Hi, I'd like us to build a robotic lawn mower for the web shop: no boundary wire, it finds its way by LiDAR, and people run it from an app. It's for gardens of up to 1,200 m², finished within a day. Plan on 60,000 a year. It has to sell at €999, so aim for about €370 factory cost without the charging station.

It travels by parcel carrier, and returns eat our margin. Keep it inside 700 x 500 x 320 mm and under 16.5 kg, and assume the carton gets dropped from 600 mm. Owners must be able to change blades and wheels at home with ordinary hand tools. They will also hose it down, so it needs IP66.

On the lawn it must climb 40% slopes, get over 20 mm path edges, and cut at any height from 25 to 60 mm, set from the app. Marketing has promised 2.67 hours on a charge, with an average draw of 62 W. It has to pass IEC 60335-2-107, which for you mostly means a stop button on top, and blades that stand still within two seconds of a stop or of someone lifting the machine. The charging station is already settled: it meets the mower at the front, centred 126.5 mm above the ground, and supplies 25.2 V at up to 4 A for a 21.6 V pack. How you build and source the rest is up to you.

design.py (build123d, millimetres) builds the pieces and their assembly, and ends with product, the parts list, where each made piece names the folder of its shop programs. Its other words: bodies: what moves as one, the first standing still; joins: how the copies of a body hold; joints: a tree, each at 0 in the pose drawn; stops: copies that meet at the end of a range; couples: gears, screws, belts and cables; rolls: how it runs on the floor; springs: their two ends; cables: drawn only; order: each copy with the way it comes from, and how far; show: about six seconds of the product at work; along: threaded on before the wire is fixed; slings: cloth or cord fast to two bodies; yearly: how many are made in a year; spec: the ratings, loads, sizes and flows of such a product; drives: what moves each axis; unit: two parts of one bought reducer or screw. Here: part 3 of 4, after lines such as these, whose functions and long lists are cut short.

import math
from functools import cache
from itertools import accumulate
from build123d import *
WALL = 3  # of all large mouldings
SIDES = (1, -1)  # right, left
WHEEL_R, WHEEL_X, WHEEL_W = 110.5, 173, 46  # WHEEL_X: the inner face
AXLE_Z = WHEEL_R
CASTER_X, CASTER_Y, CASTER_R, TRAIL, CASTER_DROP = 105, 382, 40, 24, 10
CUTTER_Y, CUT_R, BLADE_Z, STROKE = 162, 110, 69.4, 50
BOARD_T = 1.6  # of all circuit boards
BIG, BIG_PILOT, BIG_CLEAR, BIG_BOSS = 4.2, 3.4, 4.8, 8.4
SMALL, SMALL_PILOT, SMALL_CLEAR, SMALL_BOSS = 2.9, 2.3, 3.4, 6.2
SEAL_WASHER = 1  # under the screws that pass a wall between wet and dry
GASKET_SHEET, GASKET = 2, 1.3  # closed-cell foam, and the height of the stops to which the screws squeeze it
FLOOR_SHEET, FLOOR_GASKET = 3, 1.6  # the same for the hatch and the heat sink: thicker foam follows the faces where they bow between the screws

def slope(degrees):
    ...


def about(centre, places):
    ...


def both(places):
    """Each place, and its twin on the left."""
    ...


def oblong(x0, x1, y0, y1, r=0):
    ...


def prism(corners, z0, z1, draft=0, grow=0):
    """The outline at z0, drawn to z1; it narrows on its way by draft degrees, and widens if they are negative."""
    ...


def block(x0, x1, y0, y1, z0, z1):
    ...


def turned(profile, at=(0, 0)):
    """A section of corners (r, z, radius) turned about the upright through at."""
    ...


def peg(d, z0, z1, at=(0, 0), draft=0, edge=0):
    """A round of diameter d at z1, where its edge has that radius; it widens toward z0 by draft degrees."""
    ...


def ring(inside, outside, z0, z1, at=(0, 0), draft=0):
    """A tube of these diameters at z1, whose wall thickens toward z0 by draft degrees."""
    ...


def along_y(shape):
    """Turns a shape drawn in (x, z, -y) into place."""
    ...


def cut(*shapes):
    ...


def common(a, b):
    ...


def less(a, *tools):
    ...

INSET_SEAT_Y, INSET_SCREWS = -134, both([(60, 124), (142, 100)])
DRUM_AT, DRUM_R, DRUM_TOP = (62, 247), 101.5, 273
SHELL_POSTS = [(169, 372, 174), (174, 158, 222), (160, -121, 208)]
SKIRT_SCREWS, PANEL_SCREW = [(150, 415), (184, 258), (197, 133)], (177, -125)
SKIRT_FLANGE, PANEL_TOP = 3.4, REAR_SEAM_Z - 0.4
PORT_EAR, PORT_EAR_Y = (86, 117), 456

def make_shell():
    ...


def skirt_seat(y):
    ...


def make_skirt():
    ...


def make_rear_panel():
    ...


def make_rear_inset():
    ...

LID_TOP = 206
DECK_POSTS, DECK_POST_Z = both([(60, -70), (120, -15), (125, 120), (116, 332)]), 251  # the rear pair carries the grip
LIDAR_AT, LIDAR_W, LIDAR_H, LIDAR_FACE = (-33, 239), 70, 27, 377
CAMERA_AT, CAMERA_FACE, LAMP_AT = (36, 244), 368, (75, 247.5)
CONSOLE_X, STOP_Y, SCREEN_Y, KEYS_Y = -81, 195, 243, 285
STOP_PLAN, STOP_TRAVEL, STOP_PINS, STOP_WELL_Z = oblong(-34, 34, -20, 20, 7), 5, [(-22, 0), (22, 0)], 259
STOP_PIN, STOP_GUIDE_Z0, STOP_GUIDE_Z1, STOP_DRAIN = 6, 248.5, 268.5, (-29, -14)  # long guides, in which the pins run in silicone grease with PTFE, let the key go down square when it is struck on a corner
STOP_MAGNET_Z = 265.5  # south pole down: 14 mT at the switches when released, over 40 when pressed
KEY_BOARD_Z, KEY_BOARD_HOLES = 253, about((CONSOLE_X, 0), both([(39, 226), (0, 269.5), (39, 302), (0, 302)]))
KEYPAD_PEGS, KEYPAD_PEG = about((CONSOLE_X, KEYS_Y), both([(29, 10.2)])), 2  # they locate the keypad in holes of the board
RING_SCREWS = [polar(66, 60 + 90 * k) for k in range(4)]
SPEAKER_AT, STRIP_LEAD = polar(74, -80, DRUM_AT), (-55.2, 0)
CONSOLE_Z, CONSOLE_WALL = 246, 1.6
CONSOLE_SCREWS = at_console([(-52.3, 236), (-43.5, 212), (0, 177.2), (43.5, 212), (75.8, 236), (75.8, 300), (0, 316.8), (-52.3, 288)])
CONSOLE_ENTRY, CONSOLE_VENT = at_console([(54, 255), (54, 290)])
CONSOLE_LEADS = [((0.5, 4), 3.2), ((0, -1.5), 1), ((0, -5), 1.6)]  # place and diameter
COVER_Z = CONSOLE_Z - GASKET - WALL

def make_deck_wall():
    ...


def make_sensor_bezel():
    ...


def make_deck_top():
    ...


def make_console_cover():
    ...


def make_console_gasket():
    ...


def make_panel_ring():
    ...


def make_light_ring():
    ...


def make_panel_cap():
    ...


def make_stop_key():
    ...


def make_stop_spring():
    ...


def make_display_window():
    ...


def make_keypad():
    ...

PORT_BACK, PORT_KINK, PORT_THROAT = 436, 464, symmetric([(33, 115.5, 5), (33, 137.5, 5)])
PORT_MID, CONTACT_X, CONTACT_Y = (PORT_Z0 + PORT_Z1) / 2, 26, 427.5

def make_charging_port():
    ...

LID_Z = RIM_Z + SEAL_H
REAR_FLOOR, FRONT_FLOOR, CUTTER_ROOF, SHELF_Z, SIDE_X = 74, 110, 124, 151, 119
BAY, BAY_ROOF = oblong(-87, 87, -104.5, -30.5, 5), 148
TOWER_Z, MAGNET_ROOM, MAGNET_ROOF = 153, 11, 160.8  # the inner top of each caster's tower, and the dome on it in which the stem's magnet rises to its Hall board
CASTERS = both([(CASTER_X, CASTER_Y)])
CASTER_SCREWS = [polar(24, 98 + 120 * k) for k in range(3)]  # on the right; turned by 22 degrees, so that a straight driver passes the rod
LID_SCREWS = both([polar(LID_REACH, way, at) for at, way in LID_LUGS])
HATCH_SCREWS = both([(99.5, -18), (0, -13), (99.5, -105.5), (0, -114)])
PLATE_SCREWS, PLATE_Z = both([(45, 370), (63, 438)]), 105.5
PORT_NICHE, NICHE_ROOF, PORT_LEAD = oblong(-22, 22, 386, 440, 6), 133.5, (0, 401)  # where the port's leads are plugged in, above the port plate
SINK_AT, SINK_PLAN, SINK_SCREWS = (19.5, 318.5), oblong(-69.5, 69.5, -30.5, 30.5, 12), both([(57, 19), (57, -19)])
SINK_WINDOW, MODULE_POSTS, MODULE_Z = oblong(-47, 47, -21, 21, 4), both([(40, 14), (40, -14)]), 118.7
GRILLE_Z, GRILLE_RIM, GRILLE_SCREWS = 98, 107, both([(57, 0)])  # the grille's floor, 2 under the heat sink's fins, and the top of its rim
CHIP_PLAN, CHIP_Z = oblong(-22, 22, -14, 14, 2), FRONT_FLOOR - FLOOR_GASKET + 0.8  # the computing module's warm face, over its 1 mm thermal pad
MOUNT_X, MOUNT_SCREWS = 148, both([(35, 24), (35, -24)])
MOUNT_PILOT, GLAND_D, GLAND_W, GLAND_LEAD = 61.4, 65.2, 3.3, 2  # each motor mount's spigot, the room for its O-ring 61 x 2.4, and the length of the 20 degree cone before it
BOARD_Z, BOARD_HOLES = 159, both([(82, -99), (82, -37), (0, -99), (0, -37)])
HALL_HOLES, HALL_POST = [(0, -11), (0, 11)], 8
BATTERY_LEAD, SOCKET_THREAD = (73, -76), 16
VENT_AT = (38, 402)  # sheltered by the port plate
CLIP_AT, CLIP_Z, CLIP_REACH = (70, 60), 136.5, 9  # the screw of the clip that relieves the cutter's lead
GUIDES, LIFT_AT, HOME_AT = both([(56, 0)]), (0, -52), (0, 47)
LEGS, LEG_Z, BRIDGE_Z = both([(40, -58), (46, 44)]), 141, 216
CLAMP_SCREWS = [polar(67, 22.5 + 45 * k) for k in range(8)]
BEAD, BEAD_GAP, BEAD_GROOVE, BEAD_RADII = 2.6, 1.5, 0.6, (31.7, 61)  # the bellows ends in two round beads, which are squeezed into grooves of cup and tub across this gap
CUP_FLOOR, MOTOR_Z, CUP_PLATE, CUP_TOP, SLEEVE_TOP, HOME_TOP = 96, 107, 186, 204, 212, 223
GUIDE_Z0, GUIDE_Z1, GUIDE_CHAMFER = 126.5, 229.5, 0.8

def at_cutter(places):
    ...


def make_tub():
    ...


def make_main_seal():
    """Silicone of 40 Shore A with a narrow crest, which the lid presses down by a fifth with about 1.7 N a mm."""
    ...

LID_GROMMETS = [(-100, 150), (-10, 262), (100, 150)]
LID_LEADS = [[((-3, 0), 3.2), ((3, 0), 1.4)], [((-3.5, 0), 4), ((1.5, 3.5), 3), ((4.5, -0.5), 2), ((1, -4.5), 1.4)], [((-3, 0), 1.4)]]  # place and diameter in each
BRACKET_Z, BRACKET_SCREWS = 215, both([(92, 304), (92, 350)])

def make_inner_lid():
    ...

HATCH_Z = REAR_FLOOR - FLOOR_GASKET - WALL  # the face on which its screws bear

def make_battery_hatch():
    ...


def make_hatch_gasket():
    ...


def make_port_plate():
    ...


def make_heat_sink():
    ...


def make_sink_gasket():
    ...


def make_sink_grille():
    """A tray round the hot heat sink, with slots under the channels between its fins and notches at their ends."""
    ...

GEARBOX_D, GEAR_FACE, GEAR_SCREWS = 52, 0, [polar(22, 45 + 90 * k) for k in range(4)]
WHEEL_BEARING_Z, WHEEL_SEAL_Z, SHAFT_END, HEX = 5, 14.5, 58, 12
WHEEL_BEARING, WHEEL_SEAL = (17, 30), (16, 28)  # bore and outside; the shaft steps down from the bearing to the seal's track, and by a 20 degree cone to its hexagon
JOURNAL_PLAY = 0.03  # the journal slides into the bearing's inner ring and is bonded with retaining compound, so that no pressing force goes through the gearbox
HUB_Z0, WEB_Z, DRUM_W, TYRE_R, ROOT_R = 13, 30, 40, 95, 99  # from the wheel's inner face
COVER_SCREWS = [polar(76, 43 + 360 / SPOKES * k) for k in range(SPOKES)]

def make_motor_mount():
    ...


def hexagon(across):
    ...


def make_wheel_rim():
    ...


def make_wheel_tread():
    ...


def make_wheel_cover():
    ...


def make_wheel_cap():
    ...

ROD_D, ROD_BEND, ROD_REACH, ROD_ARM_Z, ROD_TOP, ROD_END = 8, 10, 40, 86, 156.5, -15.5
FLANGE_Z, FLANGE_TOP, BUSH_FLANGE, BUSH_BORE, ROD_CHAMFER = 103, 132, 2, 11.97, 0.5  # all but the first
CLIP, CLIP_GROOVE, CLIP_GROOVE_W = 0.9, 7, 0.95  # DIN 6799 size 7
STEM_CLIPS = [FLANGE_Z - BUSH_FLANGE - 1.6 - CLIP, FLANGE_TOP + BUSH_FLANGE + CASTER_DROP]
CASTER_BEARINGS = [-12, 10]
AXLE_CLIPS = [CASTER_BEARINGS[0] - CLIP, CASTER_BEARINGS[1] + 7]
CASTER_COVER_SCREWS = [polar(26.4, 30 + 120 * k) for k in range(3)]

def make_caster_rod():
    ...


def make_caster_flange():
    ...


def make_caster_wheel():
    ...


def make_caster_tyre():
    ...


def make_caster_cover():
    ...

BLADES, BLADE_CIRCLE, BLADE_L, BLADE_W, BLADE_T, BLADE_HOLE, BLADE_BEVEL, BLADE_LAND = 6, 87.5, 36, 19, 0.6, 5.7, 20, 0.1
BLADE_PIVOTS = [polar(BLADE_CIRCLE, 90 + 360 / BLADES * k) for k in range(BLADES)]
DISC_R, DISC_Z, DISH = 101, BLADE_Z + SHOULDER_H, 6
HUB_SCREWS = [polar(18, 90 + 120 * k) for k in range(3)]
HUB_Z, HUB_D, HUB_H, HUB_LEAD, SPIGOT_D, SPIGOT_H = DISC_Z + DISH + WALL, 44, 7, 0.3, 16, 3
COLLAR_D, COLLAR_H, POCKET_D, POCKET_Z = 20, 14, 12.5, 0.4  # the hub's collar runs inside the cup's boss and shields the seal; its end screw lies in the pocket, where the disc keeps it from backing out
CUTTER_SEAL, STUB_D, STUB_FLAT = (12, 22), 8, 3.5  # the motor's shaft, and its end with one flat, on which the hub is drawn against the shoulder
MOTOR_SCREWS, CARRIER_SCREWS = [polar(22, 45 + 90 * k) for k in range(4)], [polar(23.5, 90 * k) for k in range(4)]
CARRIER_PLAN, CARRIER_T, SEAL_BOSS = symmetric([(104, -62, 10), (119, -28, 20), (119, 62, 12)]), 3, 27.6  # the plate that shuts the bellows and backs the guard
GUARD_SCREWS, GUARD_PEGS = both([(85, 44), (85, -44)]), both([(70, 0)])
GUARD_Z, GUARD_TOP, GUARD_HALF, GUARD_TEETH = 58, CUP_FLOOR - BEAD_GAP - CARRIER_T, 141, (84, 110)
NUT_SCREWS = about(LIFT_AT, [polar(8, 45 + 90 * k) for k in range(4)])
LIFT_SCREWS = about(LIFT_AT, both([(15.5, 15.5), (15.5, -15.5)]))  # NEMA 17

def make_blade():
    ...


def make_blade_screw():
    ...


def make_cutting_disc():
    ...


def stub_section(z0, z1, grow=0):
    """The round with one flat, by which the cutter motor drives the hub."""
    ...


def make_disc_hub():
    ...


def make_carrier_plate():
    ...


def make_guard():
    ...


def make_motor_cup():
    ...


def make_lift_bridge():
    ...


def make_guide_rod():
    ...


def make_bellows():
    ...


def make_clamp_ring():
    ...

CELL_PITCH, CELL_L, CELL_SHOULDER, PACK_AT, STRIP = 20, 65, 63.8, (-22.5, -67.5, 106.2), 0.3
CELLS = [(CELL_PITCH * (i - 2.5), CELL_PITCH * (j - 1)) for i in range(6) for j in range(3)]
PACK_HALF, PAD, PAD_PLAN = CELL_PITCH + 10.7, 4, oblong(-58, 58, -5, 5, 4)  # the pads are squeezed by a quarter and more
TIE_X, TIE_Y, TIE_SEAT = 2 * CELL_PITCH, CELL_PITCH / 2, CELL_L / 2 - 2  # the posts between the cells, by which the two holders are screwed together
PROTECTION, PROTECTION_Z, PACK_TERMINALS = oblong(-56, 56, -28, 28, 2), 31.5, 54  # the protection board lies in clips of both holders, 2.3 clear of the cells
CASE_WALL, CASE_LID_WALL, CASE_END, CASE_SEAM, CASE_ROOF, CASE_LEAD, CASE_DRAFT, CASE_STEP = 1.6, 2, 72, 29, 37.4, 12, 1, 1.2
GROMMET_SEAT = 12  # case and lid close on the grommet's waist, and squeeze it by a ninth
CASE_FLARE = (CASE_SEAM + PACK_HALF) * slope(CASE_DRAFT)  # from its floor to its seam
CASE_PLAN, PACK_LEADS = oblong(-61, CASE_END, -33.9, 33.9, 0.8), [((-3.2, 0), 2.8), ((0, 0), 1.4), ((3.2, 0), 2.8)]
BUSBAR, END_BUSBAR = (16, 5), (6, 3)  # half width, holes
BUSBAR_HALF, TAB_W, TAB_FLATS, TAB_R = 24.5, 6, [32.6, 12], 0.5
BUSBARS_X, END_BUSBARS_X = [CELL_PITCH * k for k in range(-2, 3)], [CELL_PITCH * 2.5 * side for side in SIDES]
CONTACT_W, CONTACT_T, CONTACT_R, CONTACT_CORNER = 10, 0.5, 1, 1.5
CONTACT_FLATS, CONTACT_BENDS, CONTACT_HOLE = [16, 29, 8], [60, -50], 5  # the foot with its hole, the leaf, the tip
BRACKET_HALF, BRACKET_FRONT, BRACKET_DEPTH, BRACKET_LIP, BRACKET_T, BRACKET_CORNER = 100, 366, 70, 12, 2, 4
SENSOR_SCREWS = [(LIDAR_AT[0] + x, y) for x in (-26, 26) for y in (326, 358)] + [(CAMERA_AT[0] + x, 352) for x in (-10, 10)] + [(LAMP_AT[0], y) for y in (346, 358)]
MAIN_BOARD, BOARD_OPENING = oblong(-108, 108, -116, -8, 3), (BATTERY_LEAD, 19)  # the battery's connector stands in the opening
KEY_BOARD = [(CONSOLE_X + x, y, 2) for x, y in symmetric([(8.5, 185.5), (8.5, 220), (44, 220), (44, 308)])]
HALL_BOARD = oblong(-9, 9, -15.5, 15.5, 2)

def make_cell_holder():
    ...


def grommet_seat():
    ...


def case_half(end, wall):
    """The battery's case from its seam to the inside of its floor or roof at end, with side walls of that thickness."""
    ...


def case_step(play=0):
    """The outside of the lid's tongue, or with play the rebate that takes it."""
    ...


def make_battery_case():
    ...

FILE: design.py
def make_battery_lid():  # it is welded on by ultrasound, and its energy director is drawn melted down
    with BuildPart() as lid:
        add(case_half(CASE_ROOF, CASE_LID_WALL))
        add(less(case_step(), prism(CASE_PLAN, CASE_SEAM, CASE_SEAM - CASE_STEP, -CASE_DRAFT, CASE_FLARE + CASE_WALL - CASE_LID_WALL)))
        cut(grommet_seat())
    return lid.part


def flat(plan, thick, holes=(), windows=()):
    with BuildPart() as plate:
        add(prism(plan, 0, thick))
        if holes:
            cut(*[peg(d, 0, thick, at) for at, d in holes], *[prism(window, 0, thick) for window in windows])
    return plate.part


def busbar(half, hole):
    """A plate for the ends of the cells, with a tab that folds over onto the protection board."""
    with BuildPart() as bar:
        add(prism(oblong(-half, half, -BUSBAR_HALF, BUSBAR_HALF, 2), 0, STRIP))
        extrude(Plane.YZ * bent_section(TAB_FLATS, [90], TAB_R, STRIP), TAB_W / 2, both=True)
        cut(*[peg(hole, 0, STRIP, (0, side * CELL_PITCH / 2)) for side in SIDES])
    return bar.part


def make_busbar():
    return busbar(*BUSBAR)


def make_end_busbar():
    return busbar(*END_BUSBAR)


def make_battery_pad():
    return flat(PAD_PLAN, PAD)


def bent_section(flats, bends, r, t):
    """The section of a strip that starts along +x on y = 0: flats joined by bends of inner radius r, which turn left if positive."""
    at, way, low, high = Vector(0, t / 2), Vector(1, 0), [], []
    left = lambda v: v.rotate(Axis.Z, 90)
    for length, angle in zip(flats, [*bends, 0]):
        for edges, s in ((low, -t / 2), (high, t / 2)):
            edges.append(Edge.make_line(at + left(way) * s, at + way * length + left(way) * s))
        at += way * length
        if angle:
            centre = at + left(way) * math.copysign(r + t / 2, angle)
            for edges, s in ((low, -t / 2), (high, t / 2)):
                edges.append(Edge.make_three_point_arc(*[centre + (at + left(way) * s - centre).rotate(Axis.Z, angle * f) for f in (0, 0.5, 1)]))
            at, way = centre + (at - centre).rotate(Axis.Z, angle), way.rotate(Axis.Z, angle)
    return Face(Wire([*low, Edge.make_line(low[-1] @ 1, high[-1] @ 1), *high, Edge.make_line(low[0] @ 0, high[0] @ 0)]))


def corners_of(strip, thick):
    """The edges across a bent strip's thickness."""
    return strip.edges().filter_by(GeomType.LINE).filter_by(lambda edge: abs(edge.length - thick) < 0.001)


def make_charging_contact():
    with BuildPart() as contact:
        extrude(Plane.XZ.offset(-CONTACT_W / 2) * bent_section(CONTACT_FLATS, CONTACT_BENDS, CONTACT_R, CONTACT_T), CONTACT_W, (0, -1, 0))
        fillet(corners_of(contact, CONTACT_T), CONTACT_CORNER)
        cut(peg(SMALL_CLEAR, -1, 2, (CONTACT_HOLE, 0)))
    return contact.part


def make_sensor_bracket():
    section = Plane((BRACKET_HALF, BRACKET_FRONT, 0), (0, -1, 0), (-1, 0, 0)) * bent_section([BRACKET_DEPTH, BRACKET_LIP], [90], BRACKET_T, BRACKET_T)
    with BuildPart() as bracket:
        extrude(section, 2 * BRACKET_HALF, (-1, 0, 0))
        fillet(corners_of(bracket, BRACKET_T), BRACKET_CORNER)
        cut(*[peg(SMALL_CLEAR, 0, BRACKET_T, at) for at in BRACKET_SCREWS + SENSOR_SCREWS])
    return bracket.part


def make_main_board():
    return flat(MAIN_BOARD, BOARD_T, [*[(at, 3.2) for at in BOARD_HOLES], BOARD_OPENING])


def make_display_board():
    return flat(KEY_BOARD, BOARD_T, [*[(at, 3.2) for at in KEY_BOARD_HOLES], *[(at, KEYPAD_PEG) for at in KEYPAD_PEGS]])


def make_hall_board():
    return flat(HALL_BOARD, BOARD_T, [(at, 3.2) for at in HALL_HOLES])


# ---------------------------------------------------------------- bought parts


def round_part(profile):
    with BuildPart() as part:
        add(turned(profile))
    return part.part


def sleeve(inside, outside, length):
    return round_part([(inside / 2, 0), (outside / 2, 0), (outside / 2, length), (inside / 2, length)])


def screw(d, length, head, high, top, tip=0.12, key=0):
    """A screw with a hexagon socket of that key, or with a cross recess."""
    with BuildPart() as part:
        add(turned([(0, -length), (max(d / 2 - tip * d, d / 10), -length), (d / 2, tip * d - length), (d / 2, 0), (head / 2, 0),
                    (head / 2, high * (0.9 if top > 0.8 * head else 0.15 if key else 0.5)), (top / 2, high), (0, high)]))
        cut(*([prism(hexagon(key), high * 0.45, high)] if key else [prism(oblong(-x * d, x * d, -y * d, y * d), high * 0.45, high) for x, y in ((0.5, 0.11), (0.11, 0.5))]))
    return part.part


def tapping_screw(d, length):
    return screw(d, length, 1.9 * d, 0.83 * d, 1.24 * d, tip=0.8)


def e_clip():
    with BuildPart() as clip:
        add(ring(7, 14, 0, CLIP))
        cut(prism([(-2.9, 0), (2.9, 0), (3, 8), (-3, 8)], 0, CLIP))
    return clip.part


def flanged_bush():  # its knurl is left plain
    return round_part([(4.02, -10), (5.6, -10), (6, -9.6), (6, 0), (8, 0), (8, BUSH_FLANGE), (4.02, BUSH_FLANGE)])


def shaft_seal(shaft, outside, width=7):
    """Its back, with the second lip, lies on z = 0; its open side is fitted toward the water."""
    r, h = shaft / 2, (outside - shaft) / 2
    case = [(0.93, 0), (1, 0.1), (1, 0.9), (0.93, 1), (0.76, 1), (0.72, 0.95), (0.72, 0.28)]
    lip = [(0.3, 0.28), (0.25, 0.42), (0.3, 0.56), (0.36, 0.8), (0.3, 0.95), (0.23, 0.95), (0, 0.72), (0.205, 0.28), (0.15, 0.2), (0, 0.05), (0.03, 0)]
    return round_part([*[(r + a * h, b * width) for a, b in case], *[(r + a * width, b * width) for a, b in lip]])


def grommet(hole, flange, leads, wall=WALL):
    with BuildPart() as plug:
        add(turned([(0, 2), (flange / 2, 2, 0.8), (flange / 2, 0), (hole / 2, 0), (hole / 2, -wall), (hole / 2 + 1, -wall), (hole / 2 + 1, -wall - 0.6),
                    (hole / 2 - 0.4, -wall - 2.5), (0, -wall - 2.5)]))
        cut(*[peg(d, -wall - 3, 3, at) for at, d in leads])
    return plug.part


SOCKET_NOSE, SOCKET_TAIL, PLUG_RING, PLUG_END, ELBOW_Z, ELBOW_REACH = -13, 13, -21, -48, -28, 18  # M12 power connectors, IEC 61076-2-111, from the wall's outer face


def panel_connector():
    r = SOCKET_THREAD / 2
    with BuildPart() as socket:
        add([prism(hexagon(20), -4, 0), turned([(0, SOCKET_NOSE), (7.3, SOCKET_NOSE), (7.3, -4), (r, -4), (r, 10), (7, 10.6), (7, SOCKET_TAIL), (0, SOCKET_TAIL)])])
        cut(peg(12, SOCKET_NOSE, SOCKET_NOSE + 8.5))
    return socket.part


def connector_nut():
    with BuildPart() as nut:
        add(prism(hexagon(20), 0, 4))
        cut(peg(SOCKET_THREAD, 0, 4))
    return nut.part


def cable_connector(angled=False):  # its coupling ring is drawn in one with its body
    end = ELBOW_Z - 7 if angled else PLUG_END
    with BuildPart() as plug:
        add(turned([(0, SOCKET_NOSE + 8), (5.5, SOCKET_NOSE + 8), (6, SOCKET_NOSE + 7.5), (6, SOCKET_NOSE), (8, SOCKET_NOSE, 0.6), (8, PLUG_RING, 0.6), (7.3, PLUG_RING), (7.3, end, 2), (0, end)]))
        if angled:
            add(along_y(peg(10, 0, -ELBOW_REACH, (0, ELBOW_Z), 4)))
    return plug.part


def clinch_nut():
    return round_part([(2, -0.9), (2.7, -0.9), (2.7, 0), (3.95, 0), (3.95, 2), (2, 2)])


def cable_clip():
    with BuildPart() as clip:
        add([along_y(peg(7, -4.5, 4.5, (CLIP_REACH, 3.5))), block(-4.5, CLIP_REACH, -4.5, 4.5, 0, 2)])
        cut(along_y(peg(5, -4.5, 4.5, (CLIP_REACH, 3.5))), peg(SMALL_CLEAR, 0, 2))
    return clip.part


def breather_vent():  # its O-ring is drawn in one with its head
    return round_part([(0, 3), (8, 3, 1), (8, 0), (5.95, 0), (5.95, -WALL - 0.05), (6.35, -WALL - 0.05), (5.6, -WALL - 2), (4.9, -WALL - 2), (4.9, 1.8), (0, 1.8)])


def gear_motor_case():  # its brake, 40 across and 22 long, is drawn in one with its rear
    r, face = GEARBOX_D / 2, GEAR_FACE
    with BuildPart() as case:
        add(turned([(0, face - 142), (20, face - 142), (20, face - 120), (23, face - 117), (23, face - 110), (25, face - 110), (25, face - 48), (r, face - 48), (r, face - 0.5), (r - 0.5, face),
                    (14.95, face), (14.95, WHEEL_BEARING_Z), (13, WHEEL_BEARING_Z),
                    (13, WHEEL_BEARING_Z - 0.5), (10.05, WHEEL_BEARING_Z - 0.5), (10.05, face - 14), (0, face - 14)]))
        cut(*[peg(4, face - 9, face, at) for at in GEAR_SCREWS])
    return case.part


def gear_motor_output():
    shoulder, seat_end, tip = SHAFT_END - 20, WHEEL_BEARING_Z + 7.4, 6.85
    journal, track = (WHEEL_BEARING[0] - JOURNAL_PLAY) / 2, WHEEL_SEAL[0] / 2
    with BuildPart() as shaft:
        add(turned([(0, GEAR_FACE - 13.9), (10, GEAR_FACE - 13.9), (10, WHEEL_BEARING_Z), (journal, WHEEL_BEARING_Z), (journal, seat_end), (track, seat_end + 1.4),
                    (track, shoulder - (track - tip) / slope(20)), (tip, shoulder), (0, shoulder)]))
        add(common(prism(hexagon(HEX), shoulder, SHAFT_END), turned([(0, shoulder), (tip, shoulder), (tip, SHAFT_END - 1), (tip - 1, SHAFT_END), (0, SHAFT_END)])))
        cut(peg(6, SHAFT_END - 16, SHAFT_END))
    return shaft.part


def cutter_motor_case():
    z, bore = MOTOR_Z, CUTTER_SEAL[0] / 2 + 0.05
    with BuildPart() as case:
        add(turned([(bore, z - 2), (10.95, z - 2), (10.95, z), (28.5, z), (28.5, z + 10), (28, z + 10), (28, z + 62), (28.5, z + 62), (28.5, z + 68), (26, z + 70),
                    (0, z + 70), (0, z + 12), (bore, z + 12)]))
        cut(*[peg(4, z, z + 8, at) for at in MOTOR_SCREWS])
    return case.part


STUB_END = HUB_Z + POCKET_Z + 0.4  # short of the washer, so that the end screw clamps the hub


def cutter_motor_shaft():
    r, shoulder = CUTTER_SEAL[0] / 2, HUB_Z + COLLAR_H
    with BuildPart() as shaft:
        add(turned([(0, shoulder), (r - 2 * slope(20), shoulder), (r, shoulder + 2), (r, MOTOR_Z + 11.9), (0, MOTOR_Z + 11.9)]))
        add(common(stub_section(STUB_END, shoulder, -0.015), turned([(0, STUB_END), (3.4, STUB_END), (4.4, STUB_END + 1), (4.4, shoulder), (0, shoulder)])))
        cut(peg(4, STUB_END, STUB_END + 11))
    return shaft.part


def lift_motor_case():
    square = lambda: [(x * a, y * b) for a, b, turn in ((1, 1, 1), (-1, 1, -1), (-1, -1, 1), (1, -1, -1)) for x, y in [(21.15, 16.65), (16.65, 21.15)][::turn]]
    with BuildPart() as case:
        add([prism(square(), 0, 8), prism(square(), 8, 25, 0, -0.3), prism(square(), 25, 34), peg(22, -2, 0)])
        cut(peg(8.1, -2, 7), block(-8, 8, 15, 22, 27, 32), *[peg(3, 0, 4.5, (x - LIFT_AT[0], y - LIFT_AT[1])) for x, y in LIFT_SCREWS])
    return case.part


LIFT_SCREW_L = 88


def lift_screw():
    return round_part([(0, 6.9), (4, 6.9), (4, 0.8 - LIFT_SCREW_L), (3.2, -LIFT_SCREW_L), (0, -LIFT_SCREW_L)])


def lift_nut():
    with BuildPart() as nut:
        add([ring(8.1, 10.2, -10, 5), ring(8.1, 22, 0, 3.5)])
        cut(*[peg(3, 0, 3.5, (x - LIFT_AT[0], y - LIFT_AT[1])) for x, y in NUT_SCREWS])
    return nut.part


SENSOR_Z = BRACKET_Z + BRACKET_T
LIDAR_LENSES = [((LIDAR_AT[0] + x, LIDAR_AT[1]), d) for x, d in ((-25, 11), (0, 19), (25, 11))]  # plain domes


def sensor(x, half, y0, y1, top, noses, screws, recesses=()):
    with BuildPart() as module:
        add([prism(oblong(x - half, x + half, y0, y1, 3), SENSOR_Z, top), *noses])
        cut(*[peg(3, SENSOR_Z, SENSOR_Z + 6, at) for at in screws], *recesses)
    return module.part


def lidar():
    x, z = LIDAR_AT
    nose = along_y(prism(oblong(x - LIDAR_W / 2, x + LIDAR_W / 2, z - LIDAR_H / 2, z + LIDAR_H / 2, 3), -LIDAR_FACE, -362))
    square = oblong(x - 13.6, x + 13.6, z - 12.9, z + 12.9, 2)
    rims = [along_y(ring(d + 2.4, d + 4.6, -LIDAR_FACE - 1, -LIDAR_FACE, at)) for at, d in LIDAR_LENSES]
    rims += [along_y(less(prism(square, -LIDAR_FACE - 0.6, -LIDAR_FACE), prism(square, -LIDAR_FACE - 1, -LIDAR_FACE, 0, -0.8)))]
    flutes = [block(x + side * k - 0.5, x + side * k + 0.5, LIDAR_FACE - 0.4, LIDAR_FACE, z - 11.5, z + 11.5) for k in range(16, 35, 3) for side in SIDES]
    fins = [block(x + k - 1.5, x + k + 1.5, 318, 352, 248, 256) for k in range(-28, 29, 7)]
    fins += [less(Compound(flutes), *[along_y(peg(d + 5.6, -LIDAR_FACE - 1, 1 - LIDAR_FACE, at)) for at, d in LIDAR_LENSES])]
    return sensor(x, 36, 318, 369, 254, [nose, *rims], SENSOR_SCREWS[:4], [*fins, *[along_y(peg(d, -LIDAR_FACE, 2 - LIDAR_FACE, at)) for at, d in LIDAR_LENSES]])


def lens(d, y, at):
    return along_y(turned([(0, 2 - y), (d / 2, 2 - y), (d / 2, 0.4 - y), (d / 4, -0.8 - y, d / 2), (0, -0.8 - y)], at))


def lidar_lenses():
    with BuildPart() as lenses:
        add([lens(d, LIDAR_FACE, at) for at, d in LIDAR_LENSES])
    return lenses.part


def camera():
    barrel = along_y(turned([(0, 2 - CAMERA_FACE), (6, 2 - CAMERA_FACE), (6, -4 - CAMERA_FACE), (4.4, -5 - CAMERA_FACE), (3.6, -4 - CAMERA_FACE), (2, -5.2 - CAMERA_FACE, 3),
                             (0, -5.2 - CAMERA_FACE)], CAMERA_AT))
    return sensor(CAMERA_AT[0], 17, 340, CAMERA_FACE - 0.2, 254, [barrel], SENSOR_SCREWS[4:6])


def headlight():
    x, z = LAMP_AT
    return sensor(x, 8, 340, 366, 254, [along_y(prism(oblong(x - 5.8, x + 5.8, z - 3.6, z + 3.6, 1.4), -376, -364))], SENSOR_SCREWS[6:])


def dock_sensor():
    with BuildPart() as module:
        add(along_y(prism(oblong(-14.6, 14.6, PORT_MID - 5.1, PORT_MID + 5.1, 1), -PORT_BACK - 5, 6 - PORT_BACK)))
        add([lens(8, PORT_BACK + 6.9, (8 * side, PORT_MID)) for side in SIDES])
    return module.part


MODULE_SOCKETS = {"main": (23, -11), "lidar": (23, 0), "camera": (20, 11), "lamp": (27, 11), "satellite": (6, -10), "right radio": (2, 10), "left radio": (-24, 10)}  # keyed; the last three coaxial
MODULE_TOP = MODULE_Z + 8


def computing_module():
    places = list(MODULE_SOCKETS.values())
    with BuildPart() as module:
        add([prism(oblong(-48, 48, -20, 20, 2), MODULE_Z, MODULE_Z + 1.6), prism(oblong(-32, 12, -16, 16, 1), MODULE_Z + 1.6, MODULE_Z + 6),
             prism(CHIP_PLAN, CHIP_Z, MODULE_Z),
             *[block(16, 30, y - 4, y + 4, MODULE_Z + 1.6, MODULE_TOP) for y in (-11, 0, 11)], *[peg(5, MODULE_Z + 6, MODULE_TOP, at) for at in places[4:]]])
        cut(*[peg(3.2, MODULE_Z, MODULE_Z + 2, at) for at in MODULE_POSTS])
    return module.part


def protection_board():
    with BuildPart() as module:
        add([prism(PROTECTION, 0, BOARD_T), block(-40, 10, -13, 13, BOARD_T, 4), block(PACK_TERMINALS - 10, PACK_TERMINALS, CASE_LEAD - 6, CASE_LEAD + 6, BOARD_T, 5.4)])
    return module.part


def cell():
    return round_part([(0, 0), (8.8, 0), (9.2, 0.5), (9.2, CELL_SHOULDER - 0.5), (8.8, CELL_SHOULDER), (3.3, CELL_SHOULDER), (3.3, CELL_L), (0, CELL_L)])


def speaker():
    return round_part([(0, -5.5), (9, -5.5), (9, -3), (19, -2), (20, -2), (20, 0), (18, 0), (7, -1.6), (0, -1)])


def o_ring(bore, cord):
    with BuildPart() as seal:
        Torus((bore + cord) / 2, cord / 2)
    return seal.part


# ---------------------------------------------------------------- where everything sits

UP, DOWN, AHEAD, BACK, RIGHT, LEFT = [0, 0, 1], [0, 0, -1], [0, 1, 0], [0, -1, 0], [1, 0, 0], [-1, 0, 0]


def from_above(places, z):
    return [Location((x, y, z)) for x, y in places]


def from_below(places, z):
    return [Location((x, y, z), (180, 0, 0)) for x, y in places]


def facing(point, way, across=(0, 0, 1)):
    return Plane(point, across, way).location


def on_each(frames, places):
    return [frame * place for frame in frames for place in places]


MOUNTS = [facing((side * MOUNT_X, 0, AXLE_Z), (side, 0, 0), (0, side, 0)) for side in SIDES]
WHEELS = [facing((side * WHEEL_X, 0, AXLE_Z), (side, 0, 0), (0, side, 0)) for side in SIDES]
SWIVELS, CASTER_FLANGES = from_above(CASTERS, 0), [Location((*at, 0), (0, 0, turn)) for at, turn in zip(CASTERS, (0, -16))]
CASTER_WHEELS = [facing((x, y - TRAIL, CASTER_R), RIGHT, AHEAD) for x, y in CASTERS]
CUTTER, PANEL, SINK, STOP = Location((0, CUTTER_Y, 0)), Location((*DRUM_AT, DRUM_TOP)), Location((*SINK_AT, 0)), Location((CONSOLE_X, STOP_Y, 0))
LIFT_XY, BRIDGE_TOP = at_cutter([LIFT_AT]), BRIDGE_Z + WALL
HALL_Z, HOME_Z = TOWER_Z + WALL + HALL_POST, BRIDGE_TOP + HALL_POST
HALL_BOARDS = [*[Location((*at, HALL_Z), (0, 0, turn)) for at, turn in zip(CASTERS, (0, 180))], Location((*at_cutter([HOME_AT])[0], HOME_Z), (0, 0, 90))]
PACK = Location(PACK_AT)
PACK_ENDS = [PACK * facing((0, side * CELL_L / 2, 0), (0, -side, 0), (side, 0, 0)) for side in SIDES]  # front, rear
CELL_PLACES = [PACK_ENDS[k // 3 % 2] * Location((SIDES[k // 3 % 2] * x, y, 0)) for k, (x, y) in enumerate(CELLS)]
CONNECTORS = [Location((*BATTERY_LEAD, BAY_ROOF)), Location((*PORT_LEAD, NICHE_ROOF))]
CONTACTS = [facing((side * (CONTACT_X - CONTACT_HOLE), CONTACT_Y - CONTACT_T, PORT_MID), AHEAD, (side, 0, 0)) for side in SIDES]
HUB = CUTTER * Location((0, 0, HUB_Z))

# Fasteners by the joint that they close, in the order of their numbers
FASTENERS = {
    "Housing screw": {
        "legs": from_above(at_cutter(LEGS), LEG_Z + WALL),
        "clamp": from_below(at_cutter(CLAMP_SCREWS), CUTTER_ROOF - BEAD_GAP - WALL),
        "carrier": from_below(at_cutter(CARRIER_SCREWS), GUARD_TOP),
        "casters": on_each(CASTER_FLANGES, from_below(CASTER_SCREWS, FRONT_FLOOR - WALL)),
        "deck": from_below(DECK_POSTS, DECK_POST_Z - WALL - SEAL_WASHER),
        "lid": from_above(LID_SCREWS, LID_Z + WALL),
        "hatch": from_below(HATCH_SCREWS, HATCH_Z),
        "shell": [Location((x, y, z - WALL), (180, 0, 0)) for x, y, z in both(SHELL_POSTS)],
        "panel": from_below(both([PANEL_SCREW]), PANEL_TOP - WALL),
        "skirt": [Location((x, y, skirt_seat(y)), (180, 0, 0)) for x, y in both(SKIRT_SCREWS)],
        "plate": from_below(PLATE_SCREWS, PLATE_Z - WALL)},
    "Mount screw": {name: on_each([mount], from_above(MOUNT_SCREWS, 12)) for name, mount in zip(("right", "left"), MOUNTS)},

    "Small screw": {
        "sink": from_above(about(SINK_AT, SINK_SCREWS), FRONT_FLOOR + WALL),
        "grille": from_below(about(SINK_AT, GRILLE_SCREWS), GRILLE_Z - WALL),
        "module": from_above(about(SINK_AT, MODULE_POSTS), MODULE_Z + 1.6),
        "lift sensors": on_each(HALL_BOARDS[:2], from_above(HALL_HOLES, BOARD_T)),
        "home": on_each(HALL_BOARDS[2:], from_above(HALL_HOLES, BOARD_T)),
        "board": from_above(BOARD_HOLES, BOARD_Z + BOARD_T),
        "clip": from_above([CLIP_AT], CLIP_Z + 2),
        "bracket": from_above(BRACKET_SCREWS, SENSOR_Z),
        "ring": from_below(about(DRUM_AT, RING_SCREWS), DRUM_TOP - WALL),
        "stop": on_each([STOP], from_below(STOP_PINS, STOP_GUIDE_Z0 - 0.8)),
        "display": from_below(KEY_BOARD_HOLES, KEY_BOARD_Z),
        "console": from_below(CONSOLE_SCREWS, COVER_Z),
        **{name: on_each([end], from_below([(TIE_X, way * TIE_Y) for way in SIDES], TIE_SEAT)) for name, end in zip(("front holder", "rear holder"), PACK_ENDS)},
        "inset": [facing((x, INSET_SEAT_Y + WALL, z), AHEAD) for x, z in INSET_SCREWS],
        "port": [facing((x, PORT_EAR_Y - 2.5, z), BACK) for x, z in both([PORT_EAR])],
        **{f"{name} cover": on_each([wheel], from_below(COVER_SCREWS, WEB_Z)) for name, wheel in zip(("right", "left"), WHEELS)},
        **{f"{name} caster": on_each([wheel], from_below(CASTER_COVER_SCREWS, -19)) for name, wheel in zip(("right", "left"), CASTER_WHEELS)}},
    "Gearbox screw": {name: on_each([mount], from_above(GEAR_SCREWS, GEAR_FACE + WALL + SEAL_WASHER)) for name, mount in zip(("right", "left"), MOUNTS)},
    "Sealing washer": {
        **{name: on_each([mount], from_above(GEAR_SCREWS, GEAR_FACE + WALL)) for name, mount in zip(("right", "left"), MOUNTS)},
        "deck": from_below(DECK_POSTS, DECK_POST_Z - WALL),
        "cutter": from_below(at_cutter(MOTOR_SCREWS), MOTOR_Z - WALL)},
    "M3 screw": {
        "lift": from_below(at_cutter(LIFT_SCREWS), BRIDGE_Z),
        "nut": from_below(at_cutter(NUT_SCREWS), CUP_PLATE),
        "sensors": from_below(SENSOR_SCREWS, BRACKET_Z)},
    "Retaining clip": {
        **{f"{name} stem": on_each([swivel], [Location((0, 0, z)) for z in STEM_CLIPS]) for name, swivel in zip(("right", "left"), SWIVELS)},
        **{f"{name} axle": on_each([wheel], [Location((0, 0, z)) for z in AXLE_CLIPS]) for name, wheel in zip(("right", "left"), CASTER_WHEELS)}},
    "Flanged bush": {
        **{name: [swivel * from_below([(0, 0)], FLANGE_Z)[0], swivel * Location((0, 0, FLANGE_TOP))] for name, swivel in zip(("right", "left"), SWIVELS)},
        "guides": [*from_below(at_cutter(GUIDES), CUP_PLATE), *from_above(at_cutter(GUIDES), SLEEVE_TOP)]},
}


def copies(shape, places):
    return [shape.moved(place) for place in places]


def fitted(name):
    return [place for group in FASTENERS[name].values() for place in group]


def numbered(name, *numbers):
    return [f"{name}-{k}" for k in numbers]


def named(name, group):
    """The names of the fasteners that close one joint."""
    groups = list(FASTENERS[name])
    before = sum(len(FASTENERS[name][other]) for other in groups[:groups.index(group)])
    return numbered(name, *range(before + 1, before + 1 + len(FASTENERS[name][group])))


if __name__ == "__main__":
    assembly = Compound(children=[
        make_tub(),  # Tub-1
        make_main_seal(),  # Main seal-1
        make_inner_lid(),  # Inner lid-1
        make_shell(),  # Shell-1
        make_skirt(),  # Skirt-1
        make_rear_panel(),  # Rear panel-1
        make_rear_inset(),  # Rear inset-1
        make_deck_wall(),  # Deck wall-1
        make_sensor_bezel(),  # Sensor bezel-1
        make_deck_top(),  # Deck top-1
        PANEL * make_panel_ring(),  # Panel ring-1
        PANEL * make_light_ring(),  # Light ring-1
        PANEL * make_panel_cap(),  # Panel cap-1
        PANEL * Location((0, 0, 2)) * sleeve(108, 111, 6),  # Light strip-1
        PANEL * flat(oblong(-30, 30, -30, 30, 12), 7),  # Satellite antenna-1
        Location((*SPEAKER_AT, DRUM_TOP - WALL)) * speaker(),  # Loudspeaker-1
        STOP * make_stop_key(),  # Stop key-1
        *copies(make_stop_spring(), on_each([STOP], from_above(STOP_PINS, STOP_WELL_Z))),  # Stop spring
        *copies(sleeve(3.2, 9, 0.8), on_each([STOP], from_below(STOP_PINS, STOP_GUIDE_Z0))),  # Stop washer
        make_display_window(),  # Display window-1
        make_keypad(),  # Keypad-1
        Location((0, 0, KEY_BOARD_Z)) * make_display_board(),  # Display board-1
        Location((CONSOLE_X, SCREEN_Y, KEY_BOARD_Z + BOARD_T)) * flat(oblong(-30, 30, -21, 21, 1), 7),  # Display-1
        Location((0, 0, CONSOLE_Z - (GASKET + GASKET_SHEET) / 2)) * make_console_gasket(),  # Console gasket-1
        make_console_cover(),  # Console cover-1
        Location((*CONSOLE_ENTRY, COVER_Z + WALL)) * grommet(20, 25, CONSOLE_LEADS),  # Console cable entry-1
        Location((0, 0, BRACKET_Z)) * make_sensor_bracket(),  # Sensor bracket-1
        lidar(),  # LiDAR-1
        lidar_lenses(),  # LiDAR optics-1
        camera(),  # Camera-1
        headlight(),  # Headlight-1
        *copies(flat(oblong(-7, 7, -35, 35, 2), 0.6), from_above(both([(95, 35)]), LID_TOP)),  # Radio antenna
        Location((*LID_GROMMETS[0], LID_TOP)) * grommet(20, 25, LID_LEADS[0]),  # Left cable entry-1
        Location((*LID_GROMMETS[1], LID_TOP)) * grommet(20, 25, LID_LEADS[1]),  # Middle cable entry-1
        Location((*LID_GROMMETS[2], LID_TOP)) * grommet(20, 25, LID_LEADS[2]),  # Right cable entry-1
        *copies(panel_connector(), CONNECTORS),  # Panel connector
        *copies(connector_nut(), on_each(CONNECTORS, [Location((0, 0, WALL))])),  # Connector nut
        CONNECTORS[0] * cable_connector(),  # Battery connector-1
        CONNECTORS[1] * cable_connector(angled=True),  # Port connector-1
        *copies(breather_vent(), [Location((*VENT_AT, FRONT_FLOOR + WALL)), Location((*CONSOLE_VENT, COVER_Z + WALL))]),  # Breather vent
        Location((*CLIP_AT, CLIP_Z)) * cable_clip(),  # Cable clip-1
        make_charging_port(),  # Charging port-1
        *copies(make_charging_contact(), CONTACTS),  # Charging contact
        *copies(tapping_screw(SMALL, 6.5), [facing((side * CONTACT_X, CONTACT_Y - CONTACT_T, PORT_MID), BACK) for side in SIDES]),  # Contact screw
        dock_sensor(),  # Dock sensor-1
        make_port_plate(),  # Port plate-1
        SINK * make_heat_sink(),  # Heat sink-1
        SINK * make_sink_grille(),  # Sink grille-1
        SINK * Location((0, 0, FRONT_FLOOR - (FLOOR_GASKET + FLOOR_SHEET) / 2)) * make_sink_gasket(),  # Sink gasket-1
        SINK * Location((0, 0, FRONT_FLOOR - FLOOR_GASKET)) * flat(CHIP_PLAN, 1),  # Thermal pad-1
        SINK * computing_module(),  # Computing module-1
        Location((0, 0, BOARD_Z)) * make_main_board(),  # Main board-1
        *copies(make_hall_board(), HALL_BOARDS),  # Hall board
        make_battery_hatch(),  # Battery hatch-1
        Location((0, 0, REAR_FLOOR - (FLOOR_GASKET + FLOOR_SHEET) / 2)) * make_hatch_gasket(),  # Hatch gasket-1
        *copies(cell(), CELL_PLACES),  # Cell
        *copies(sleeve(9, 17.6, 0.25), on_each(CELL_PLACES, [Location((0, 0, CELL_SHOULDER))])),  # Cell insulator
        *copies(make_cell_holder(), PACK_ENDS),  # Cell holder
        *copies(make_busbar(), [PACK_ENDS[(k + 1) % 2] * Location((SIDES[(k + 1) % 2] * x, 0, -STRIP)) for k, x in enumerate(BUSBARS_X)]),  # Busbar
        *copies(make_end_busbar(), [PACK_ENDS[0] * Location((x, 0, -STRIP)) for x in END_BUSBARS_X]),  # End busbar
        PACK * Location((0, 0, PROTECTION_Z)) * protection_board(),  # Protection board-1
        PACK * make_battery_case(),  # Battery case-1
        PACK * make_battery_lid(),  # Battery lid-1
        PACK * facing((CASE_END + CASE_FLARE + CASE_WALL, CASE_LEAD, CASE_SEAM), RIGHT, AHEAD) * grommet(GROMMET_SEAT + 1.5, 17, PACK_LEADS, CASE_LID_WALL),  # Battery grommet-1
        *copies(make_battery_pad(), on_each([PACK], [Location((5, side * 24, z)) for z in (CASE_ROOF + CASE_WALL, -PACK_HALF - CASE_WALL - PAD) for side in SIDES])),  # Battery pad
        *copies(make_motor_mount(), MOUNTS),  # Motor mount
        *copies(gear_motor_case(), MOUNTS),  # Wheel motor
        *copies(gear_motor_output(), MOUNTS),  # Wheel motor shaft
        *copies(sleeve(21.4, WHEEL_BEARING[1], 7), on_each(MOUNTS, [Location((0, 0, WHEEL_BEARING_Z))])),  # Wheel bearing outer
        *copies(sleeve(WHEEL_BEARING[0], 21.2, 7), on_each(MOUNTS, [Location((0, 0, WHEEL_BEARING_Z))])),  # Wheel bearing inner
        *copies(shaft_seal(*WHEEL_SEAL), on_each(MOUNTS, [Location((0, 0, WHEEL_SEAL_Z))])),  # Wheel seal
        *copies(o_ring(61, 2.4), on_each(MOUNTS, [Location((0, 0, -GLAND_LEAD - GLAND_W / 2))])),  # Mount O-ring
        *copies(make_wheel_rim(), WHEELS),  # Wheel rim
        *copies(make_wheel_tread(), WHEELS),  # Wheel tread
        *copies(make_wheel_cover(), WHEELS),  # Wheel cover
        *copies(make_wheel_cap(), WHEELS),  # Wheel cap
        *copies(sleeve(6.4, 18, 1.6), on_each(WHEELS, [Location((0, 0, 37))])),  # Wheel washer
        *copies(screw(6, 16, 10.5, 3.3, 4.6, key=4), on_each(WHEELS, [Location((0, 0, 38.6))])),  # Wheel screw
        *copies(make_caster_flange(), CASTER_FLANGES),  # Caster flange
        *copies(make_caster_rod(), SWIVELS),  # Caster rod
        *copies(sleeve(8.4, 16, 1.6), from_above(CASTERS, STEM_CLIPS[0] + CLIP)),  # Thrust washer
        *copies(make_caster_wheel(), CASTER_WHEELS),  # Caster wheel
        *copies(make_caster_tyre(), CASTER_WHEELS),  # Caster tyre
        *copies(make_caster_cover(), CASTER_WHEELS),  # Caster cover
        *copies(sleeve(12.7, 22, 7), on_each(CASTER_WHEELS, [Location((0, 0, z)) for z in CASTER_BEARINGS])),  # Caster bearing outer
        *copies(sleeve(8, 12.5, 7), on_each(CASTER_WHEELS, [Location((0, 0, z)) for z in CASTER_BEARINGS])),  # Caster bearing inner
        *copies(round_part([(0, 0), (4, 0), (4, 3), (0, 3)]), [*from_above(CASTERS, ROD_TOP), *from_above(at_cutter([HOME_AT]), HOME_TOP - 3), STOP * Location((0, 0, STOP_MAGNET_Z))]),  # Magnet
        *copies(make_guide_rod(), from_above(at_cutter(GUIDES), GUIDE_Z0)),  # Guide rod
        CUTTER * make_lift_bridge(),  # Lift bridge-1
        *copies(lift_motor_case(), from_above(LIFT_XY, BRIDGE_TOP)),  # Lift motor
        *copies(lift_screw(), from_above(LIFT_XY, BRIDGE_TOP)),  # Lift screw
        *copies(lift_nut(), from_above(LIFT_XY, CUP_PLATE + WALL)),  # Lift nut
        CUTTER * make_motor_cup(),  # Motor cup-1
        CUTTER * cutter_motor_case(),  # Cutter motor-1
        CUTTER * cutter_motor_shaft(),  # Cutter motor shaft-1
        CUTTER * from_below([(0, 0)], CUP_FLOOR + 7)[0] * shaft_seal(*CUTTER_SEAL),  # Cutter seal-1
        *copies(screw(4, 10, 7, 4, 6.3, key=3), from_below(at_cutter(MOTOR_SCREWS), MOTOR_Z - WALL - SEAL_WASHER)),  # Cutter motor screw
        CUTTER * make_bellows(),  # Bellows-1
        CUTTER * make_clamp_ring(),  # Clamp ring-1
        CUTTER * Location((0, 0, GUARD_TOP)) * make_carrier_plate(),  # Carrier plate-1
        *copies(clinch_nut(), from_above(at_cutter(GUARD_SCREWS), GUARD_TOP + CARRIER_T)),  # Clinch nut
        CUTTER * make_guard(),  # Guard-1
        *copies(screw(4, 10, 8, 3.1, 4.9), from_below(at_cutter(GUARD_SCREWS), GUARD_TOP - WALL)),  # Guard screw
        HUB * make_disc_hub(),  # Disc hub-1
        HUB * Location((0, 0, POCKET_Z - 1)) * sleeve(4.3, 12, 1),  # Hub washer-1
        HUB * from_below([(0, 0)], POCKET_Z - 1)[0] * screw(4, 10, 7.6, 2.2, 3.1, key=2.5),  # Hub screw-1
        CUTTER * make_cutting_disc(),  # Cutting disc-1
        *copies(screw(4, 10, 7.6, 2.2, 3.1, key=2.5), from_below(at_cutter(HUB_SCREWS), HUB_Z - WALL)),  # Disc screw
        *copies(round_part([(2, 0), (2.5, 0), (2.5, -6), (2, -6)]), from_below(at_cutter(BLADE_PIVOTS), DISC_Z)),  # Blade insert
        *copies(make_blade(), [Location((*at, BLADE_Z), (0, 0, 90 + 360 / BLADES * k)) for k, at in enumerate(at_cutter(BLADE_PIVOTS))]),  # Blade
        *copies(make_blade_screw(), from_below(at_cutter(BLADE_PIVOTS), BLADE_Z)),  # Blade screw
        *copies(tapping_screw(BIG, 13), fitted("Housing screw")),  # Housing screw
        *copies(tapping_screw(BIG, 25), fitted("Mount screw")),  # Mount screw
        *copies(tapping_screw(SMALL, 9.5), fitted("Small screw")),  # Small screw
        *copies(screw(4, 10, 7, 4, 6.3, key=3), fitted("Gearbox screw")),  # Gearbox screw
        *copies(sleeve(4.6, 9, SEAL_WASHER), fitted("Sealing washer")),  # Sealing washer
        *copies(screw(3, 6, 5.5, 3, 5, key=2.5), fitted("M3 screw")),  # M3 screw
        *copies(e_clip(), fitted("Retaining clip")),  # Retaining clip
        *copies(flanged_bush(), fitted("Flanged bush")),  # Flanged bush
    ])


# ---------------------------------------------------------------- the product

GREY, BLACK, ORANGE = "#a3b1c4 plastic", "#232426 plastic", "#f2601c plastic"
TUB_GRADE, NYLON = "PP-GF30", "PA6-GF30"
MADE = {
    "Tub": (TUB_GRADE, BLACK), "Main seal": ("silicone", "black rubber"), "Inner lid": ("PC-ABS", BLACK),
    "Shell": ("ASA", GREY), "Skirt": ("ASA", "#303133 plastic"), "Rear panel": ("ASA", GREY), "Rear inset": ("ASA", BLACK),
    "Deck wall": ("ASA", BLACK), "Sensor bezel": ("ASA", BLACK), "Deck top": ("ASA", "#2c2d30 plastic"), "Sensor bracket": ("aluminium 5052-H32", "aluminium"),
    "Panel ring": ("ASA", "#c9cbd0 paint"), "Light ring": ("PC", "#dfe8e4 plastic"), "Panel cap": ("ASA", BLACK),
    "Stop key": ("ASA", "#d81e2c plastic"), "Stop spring": ("stainless steel 304", "stainless steel"), "Display window": ("PC", "clear"), "Keypad": ("silicone", "black rubber"),
    "Console cover": ("PC-ABS", BLACK), "Console gasket": ("foam", "black foam"),
    "Display board": ("FR4", "green plastic"), "Main board": ("FR4", "green plastic"), "Hall board": ("FR4", "green plastic"),
    "Charging port": ("ASA", BLACK), "Charging contact": ("phosphor bronze", "nickel"), "Port plate": (TUB_GRADE, BLACK),
    "Heat sink": ("aluminium A380", "black paint"), "Sink grille": (TUB_GRADE, BLACK), "Sink gasket": ("foam", "black foam"), "Battery hatch": (TUB_GRADE, BLACK), "Hatch gasket": ("foam", "black foam"),
    "Cell holder": ("PC-ABS V0", BLACK), "Battery case": ("PC-ABS V0", BLACK), "Battery lid": ("PC-ABS V0", BLACK),
    "Busbar": ("steel DC01", "nickel"), "End busbar": ("steel DC01", "nickel"), "Battery pad": ("foam", "dark grey foam"),
    "Motor mount": (NYLON, BLACK), "Wheel rim": (TUB_GRADE, BLACK), "Wheel tread": ("TPE", ORANGE), "Wheel cover": ("ASA", BLACK), "Wheel cap": ("PP", "#3a3b3e plastic"),
    "Caster flange": (NYLON, BLACK), "Caster rod": ("stainless steel 304", "stainless steel"), "Caster wheel": (TUB_GRADE, BLACK), "Caster tyre": ("TPE", "#1a1a1b plastic"),
    "Caster cover": (TUB_GRADE, BLACK), "Guide rod": ("stainless steel 303", "stainless steel"), "Lift bridge": (NYLON, BLACK), "Motor cup": (NYLON, BLACK),
    "Bellows": ("rubber EPDM", "black rubber"), "Clamp ring": (TUB_GRADE, BLACK), "Carrier plate": ("aluminium 5052-H32", "aluminium"), "Guard": (TUB_GRADE, BLACK),
    "Disc hub": ("aluminium 6061-T6", "aluminium"), "Cutting disc": (NYLON, "#303133 plastic"), "Blade": ("stainless steel 420", "stainless steel"),
    "Blade screw": ("stainless steel 304", "blackened steel"),
}


def unit(name, material, finish, grams, **more):
    return {"bought": name, "material": material, "finish": finish, "grams": grams, **more}


def tapped(d, pitch, places, z0, z1):
    return [{"male": False, "d": d, "pitch": pitch, "from": [x, y, z0], "to": [x, y, z1]} for x, y in places]


def threaded(d, pitch, z0, z1):
    return [{"male": True, "d": d, "pitch": pitch, "from": [0, 0, z0], "to": [0, 0, z1]}]


WHEEL_MOTOR = "brushless planetary gear motor 52 mm, 21.6 V 35 W, 8 poles, 60:1, 60 rpm, 4 N m, Hall sensors, spring-closed brake 0.1 N m on the motor's shaft, 12 V, 2 W held open"
CUTTER_MOTOR = "brushless motor 57 mm, 21.6 V, 100 W peak, 3000 rpm, Hall sensors"
LIFT_MOTOR = "lead screw stepper motor 17 x 34, Tr8 x 2, 88 long, 0.5 A"
LIDAR = "solid-state LiDAR module, IP67, 12 V 6 W, 200000 points a second"
CABLE_ENTRIES = ["Left cable entry", "Middle cable entry", "Right cable entry"]
CONNECTOR = "M12 power connector, L-coded, 5 poles, 16 A, IP67"
LIFT_HOLES, NUT_HOLES = (about((-LIFT_AT[0], -LIFT_AT[1]), places) for places in (LIFT_SCREWS, NUT_SCREWS))
BOUGHT = {
    "Wheel motor": unit(WHEEL_MOTOR, "steel", "steel", 1200, threads=tapped(4, 0.7, GEAR_SCREWS, GEAR_FACE, GEAR_FACE - 9)),
    "Wheel motor shaft": unit(WHEEL_MOTOR, "stainless steel 420", "stainless steel", 120, threads=tapped(6, 1, [(0, 0)], SHAFT_END, SHAFT_END - 16)),
    "Cutter motor": unit(CUTTER_MOTOR, "steel", "steel", 722, threads=tapped(4, 0.7, MOTOR_SCREWS, MOTOR_Z, MOTOR_Z + 8)),
    "Cutter motor shaft": unit(CUTTER_MOTOR, "stainless steel 420", "stainless steel", 28, threads=tapped(4, 0.7, [(0, 0)], STUB_END, STUB_END + 11)),
    "Lift motor": unit(LIFT_MOTOR, "laminated steel", "black paint", 214, threads=tapped(3, 0.5, LIFT_HOLES, 0, 4.5)),
    "Lift screw": unit(LIFT_MOTOR, "stainless steel 304", "rolled steel", 32, threads=threaded(8, 2, -3, -LIFT_SCREW_L)),
    "Lift nut": unit(LIFT_MOTOR, "brass", "brass", 14, threads=tapped(8, 2, [(0, 0)], -10, 5) + tapped(3, 0.5, NUT_HOLES, 0, 3.5)),
    "LiDAR": unit(LIDAR, "aluminium", "#18191b paint", 190, threads=tapped(3, 0.5, SENSOR_SCREWS[:4], SENSOR_Z, SENSOR_Z + 6)),
    "LiDAR optics": unit(LIDAR, "glass", "#1d3fb0 plastic", 4),
    "Camera": unit("colour camera module, IP67, 140 degrees, 5 V 1 W", "aluminium", "#101012 paint", 45, threads=tapped(3, 0.5, SENSOR_SCREWS[4:6], SENSOR_Z, SENSOR_Z + 6)),
    "Headlight": unit("white LED headlight module, IP67, 5 V 1 W", "aluminium", "#b9bcc0 plastic", 18, threads=tapped(3, 0.5, SENSOR_SCREWS[6:], SENSOR_Z, SENSOR_Z + 6)),
    "Dock sensor": unit("potted infrared receiver module, IP67, two eyes, 3.3 V", "PC", "#0e0e10 plastic", 5),
    "Computing module": unit("computing module with Wi-Fi, Bluetooth, 4G and satellite receiver, 12 V 8 W", "aluminium", "aluminium", 75),
    "Display": unit("colour LCD module 2.4 inch, 3.3 V", "glass", "#14171c plastic", 22),
    "Satellite antenna": unit("potted active satellite patch antenna 60 x 60, IP67", "ceramic", "#d8d2c0 plastic", 60),
    "Radio antenna": unit("laminated adhesive flexible antenna 70 x 14, outdoor grade", "polyimide", "#7a4a12 plastic", 1),
    "Light strip": unit("adhesive LED strip in a silicone sleeve, IP67, 5 V 1 W", "polyimide", "white plastic", 5),
    "Loudspeaker": unit("waterproof mylar speaker 40 mm, 8 ohm 1 W", "steel", "steel", 9),
    "Protection board": unit("battery protection module 6S 15 A with balancing, thermistor and fuse", "FR4", "green plastic", 28),
    "Cell": unit("lithium-ion cell 18650, 3.6 V 3.0 Ah", "nickel-plated steel", "#3c7fc4 paint", 48),
    "Breather vent": unit("snap-in membrane vent with O-ring, IP67, for a 12 mm hole", "PA6", BLACK, 1),
    "Cell insulator": unit("adhesive fish-paper ring for 18650 cells, 17.6 x 9 x 0.25", "card", "#3f6b55 paint", 0.05),
    "Battery grommet": unit("sealing grommet for a 12 mm hole, with 3 ways", "rubber", "black rubber", 1, flexible=True),
    **{name: unit(f"slit cable entry grommet for a 20 mm hole, IP66, with {len(leads)} ways", "rubber", "black rubber", 3, flexible=True)
       for name, leads in [*zip(CABLE_ENTRIES, LID_LEADS), ("Console cable entry", CONSOLE_LEADS)]},
    "Panel connector": unit(f"{CONNECTOR}, panel socket with seal, M16 x 1.5 fixing", "brass", "nickel", 22,
                            threads=threaded(SOCKET_THREAD, 1.5, 0, 10) + tapped(12, 1, [(0, 0)], SOCKET_NOSE, SOCKET_NOSE + 8.5)),
    "Connector nut": unit("lock nut M16 x 1.5, 20 across flats", "brass", "nickel", 5, threads=tapped(SOCKET_THREAD, 1.5, [(0, 0)], 0, 4)),
    **{name: unit(f"{CONNECTOR}, {form} plug moulded on its leads", "TPU", BLACK, 18, threads=threaded(12, 1, SOCKET_NOSE, SOCKET_NOSE + 8))
       for name, form in (("Battery connector", "straight"), ("Port connector", "angled"))},
    **{name: unit(f"rotary shaft seal {shaft} x {outside} x 7, type AS with dust lip, stainless spring, nbr", "rubber", "black rubber", grams)
       for name, (shaft, outside), grams in (("Wheel seal", WHEEL_SEAL, 7), ("Cutter seal", CUTTER_SEAL, 4))},
    "Flanged bush": unit("flanged sintered bush 8 x 12 x 12, flange 16 x 2, knurled outside for plastics", "sintered bronze SINT-A50, oil-soaked", "bronze", 6),
    **{f"Caster bearing {name}": unit("sealed ball bearing 608-2RS, 8 x 22 x 7", "bearing steel 100Cr6", "steel", grams) for name, grams in (("outer", 8), ("inner", 4))},
    "Sealing washer": unit("bonded seal M4, 4.6 x 9 x 1, nitrile", "stainless steel 304", "stainless steel", 0.2),
    "Thermal pad": unit("self-adhesive thermal gap pad 44 x 28 x 1, 3 W/mK", "silicone", "grey rubber", 3.5),
    "Cable clip": unit("P-clip for a 5 mm cable, 9 wide", "PA6", BLACK, 0.5),
    "Wheel washer": unit("large washer ISO 7093 M6", "stainless steel 304", "stainless steel", 2.8),
    "Hub washer": unit("large washer ISO 7093 M4", "stainless steel 304", "stainless steel", 0.8),
    "Stop washer": unit("large washer ISO 7093 M3", "stainless steel 304", "stainless steel", 0.35),
    "Clinch nut": {"bought": "CLINCH M4", "material": "stainless steel 303", "finish": "stainless steel"},

    **{name: {"bought": size} for name, size in {
        "Wheel bearing outer": "BEARING 6903", "Wheel bearing inner": "BEARING 6903", "Mount O-ring": "ORING 61x2.4", "Magnet": "MAGNET 8x3",
        "Thrust washer": "ISO7089 M8", "Retaining clip": "DIN6799 7", "Blade insert": "INSERT M4x6"}.items()},
    # All machine screws and the blade screws have a thread-locking patch, which their names leave out
    **{name: {"bought": size, "material": "stainless steel 304", "finish": "blackened steel"} for name, size in {
        "Housing screw": "TAPPING 4.2x13", "Mount screw": "TAPPING 4.2x25", "Small screw": "TAPPING 2.9x9.5", "Contact screw": "TAPPING 2.9x6.5",
        "Gearbox screw": "ISO4762 M4x10", "Cutter motor screw": "ISO4762 M4x10", "M3 screw": "ISO4762 M3x6", "Guard screw": "ISO7045 M4x10",
        "Hub screw": "ISO7380 M4x10", "Disc screw": "ISO7380 M4x10", "Wheel screw": "ISO7380 M6x16"}.items()},
}

HANDS = [(1, "right", RIGHT, LEFT), (2, "left", LEFT, RIGHT)]  # number, name, outward, inward
EACH_BLADE, EACH_CELL, FOUR = range(1, BLADES + 1), range(1, len(CELLS) + 1), range(1, 5)
bodies, joints, joins, drives = {"frame": ["Tub-1"]}, [], [], []


def one(k, *names):
    return [f"{name}-{k}" for name in names]
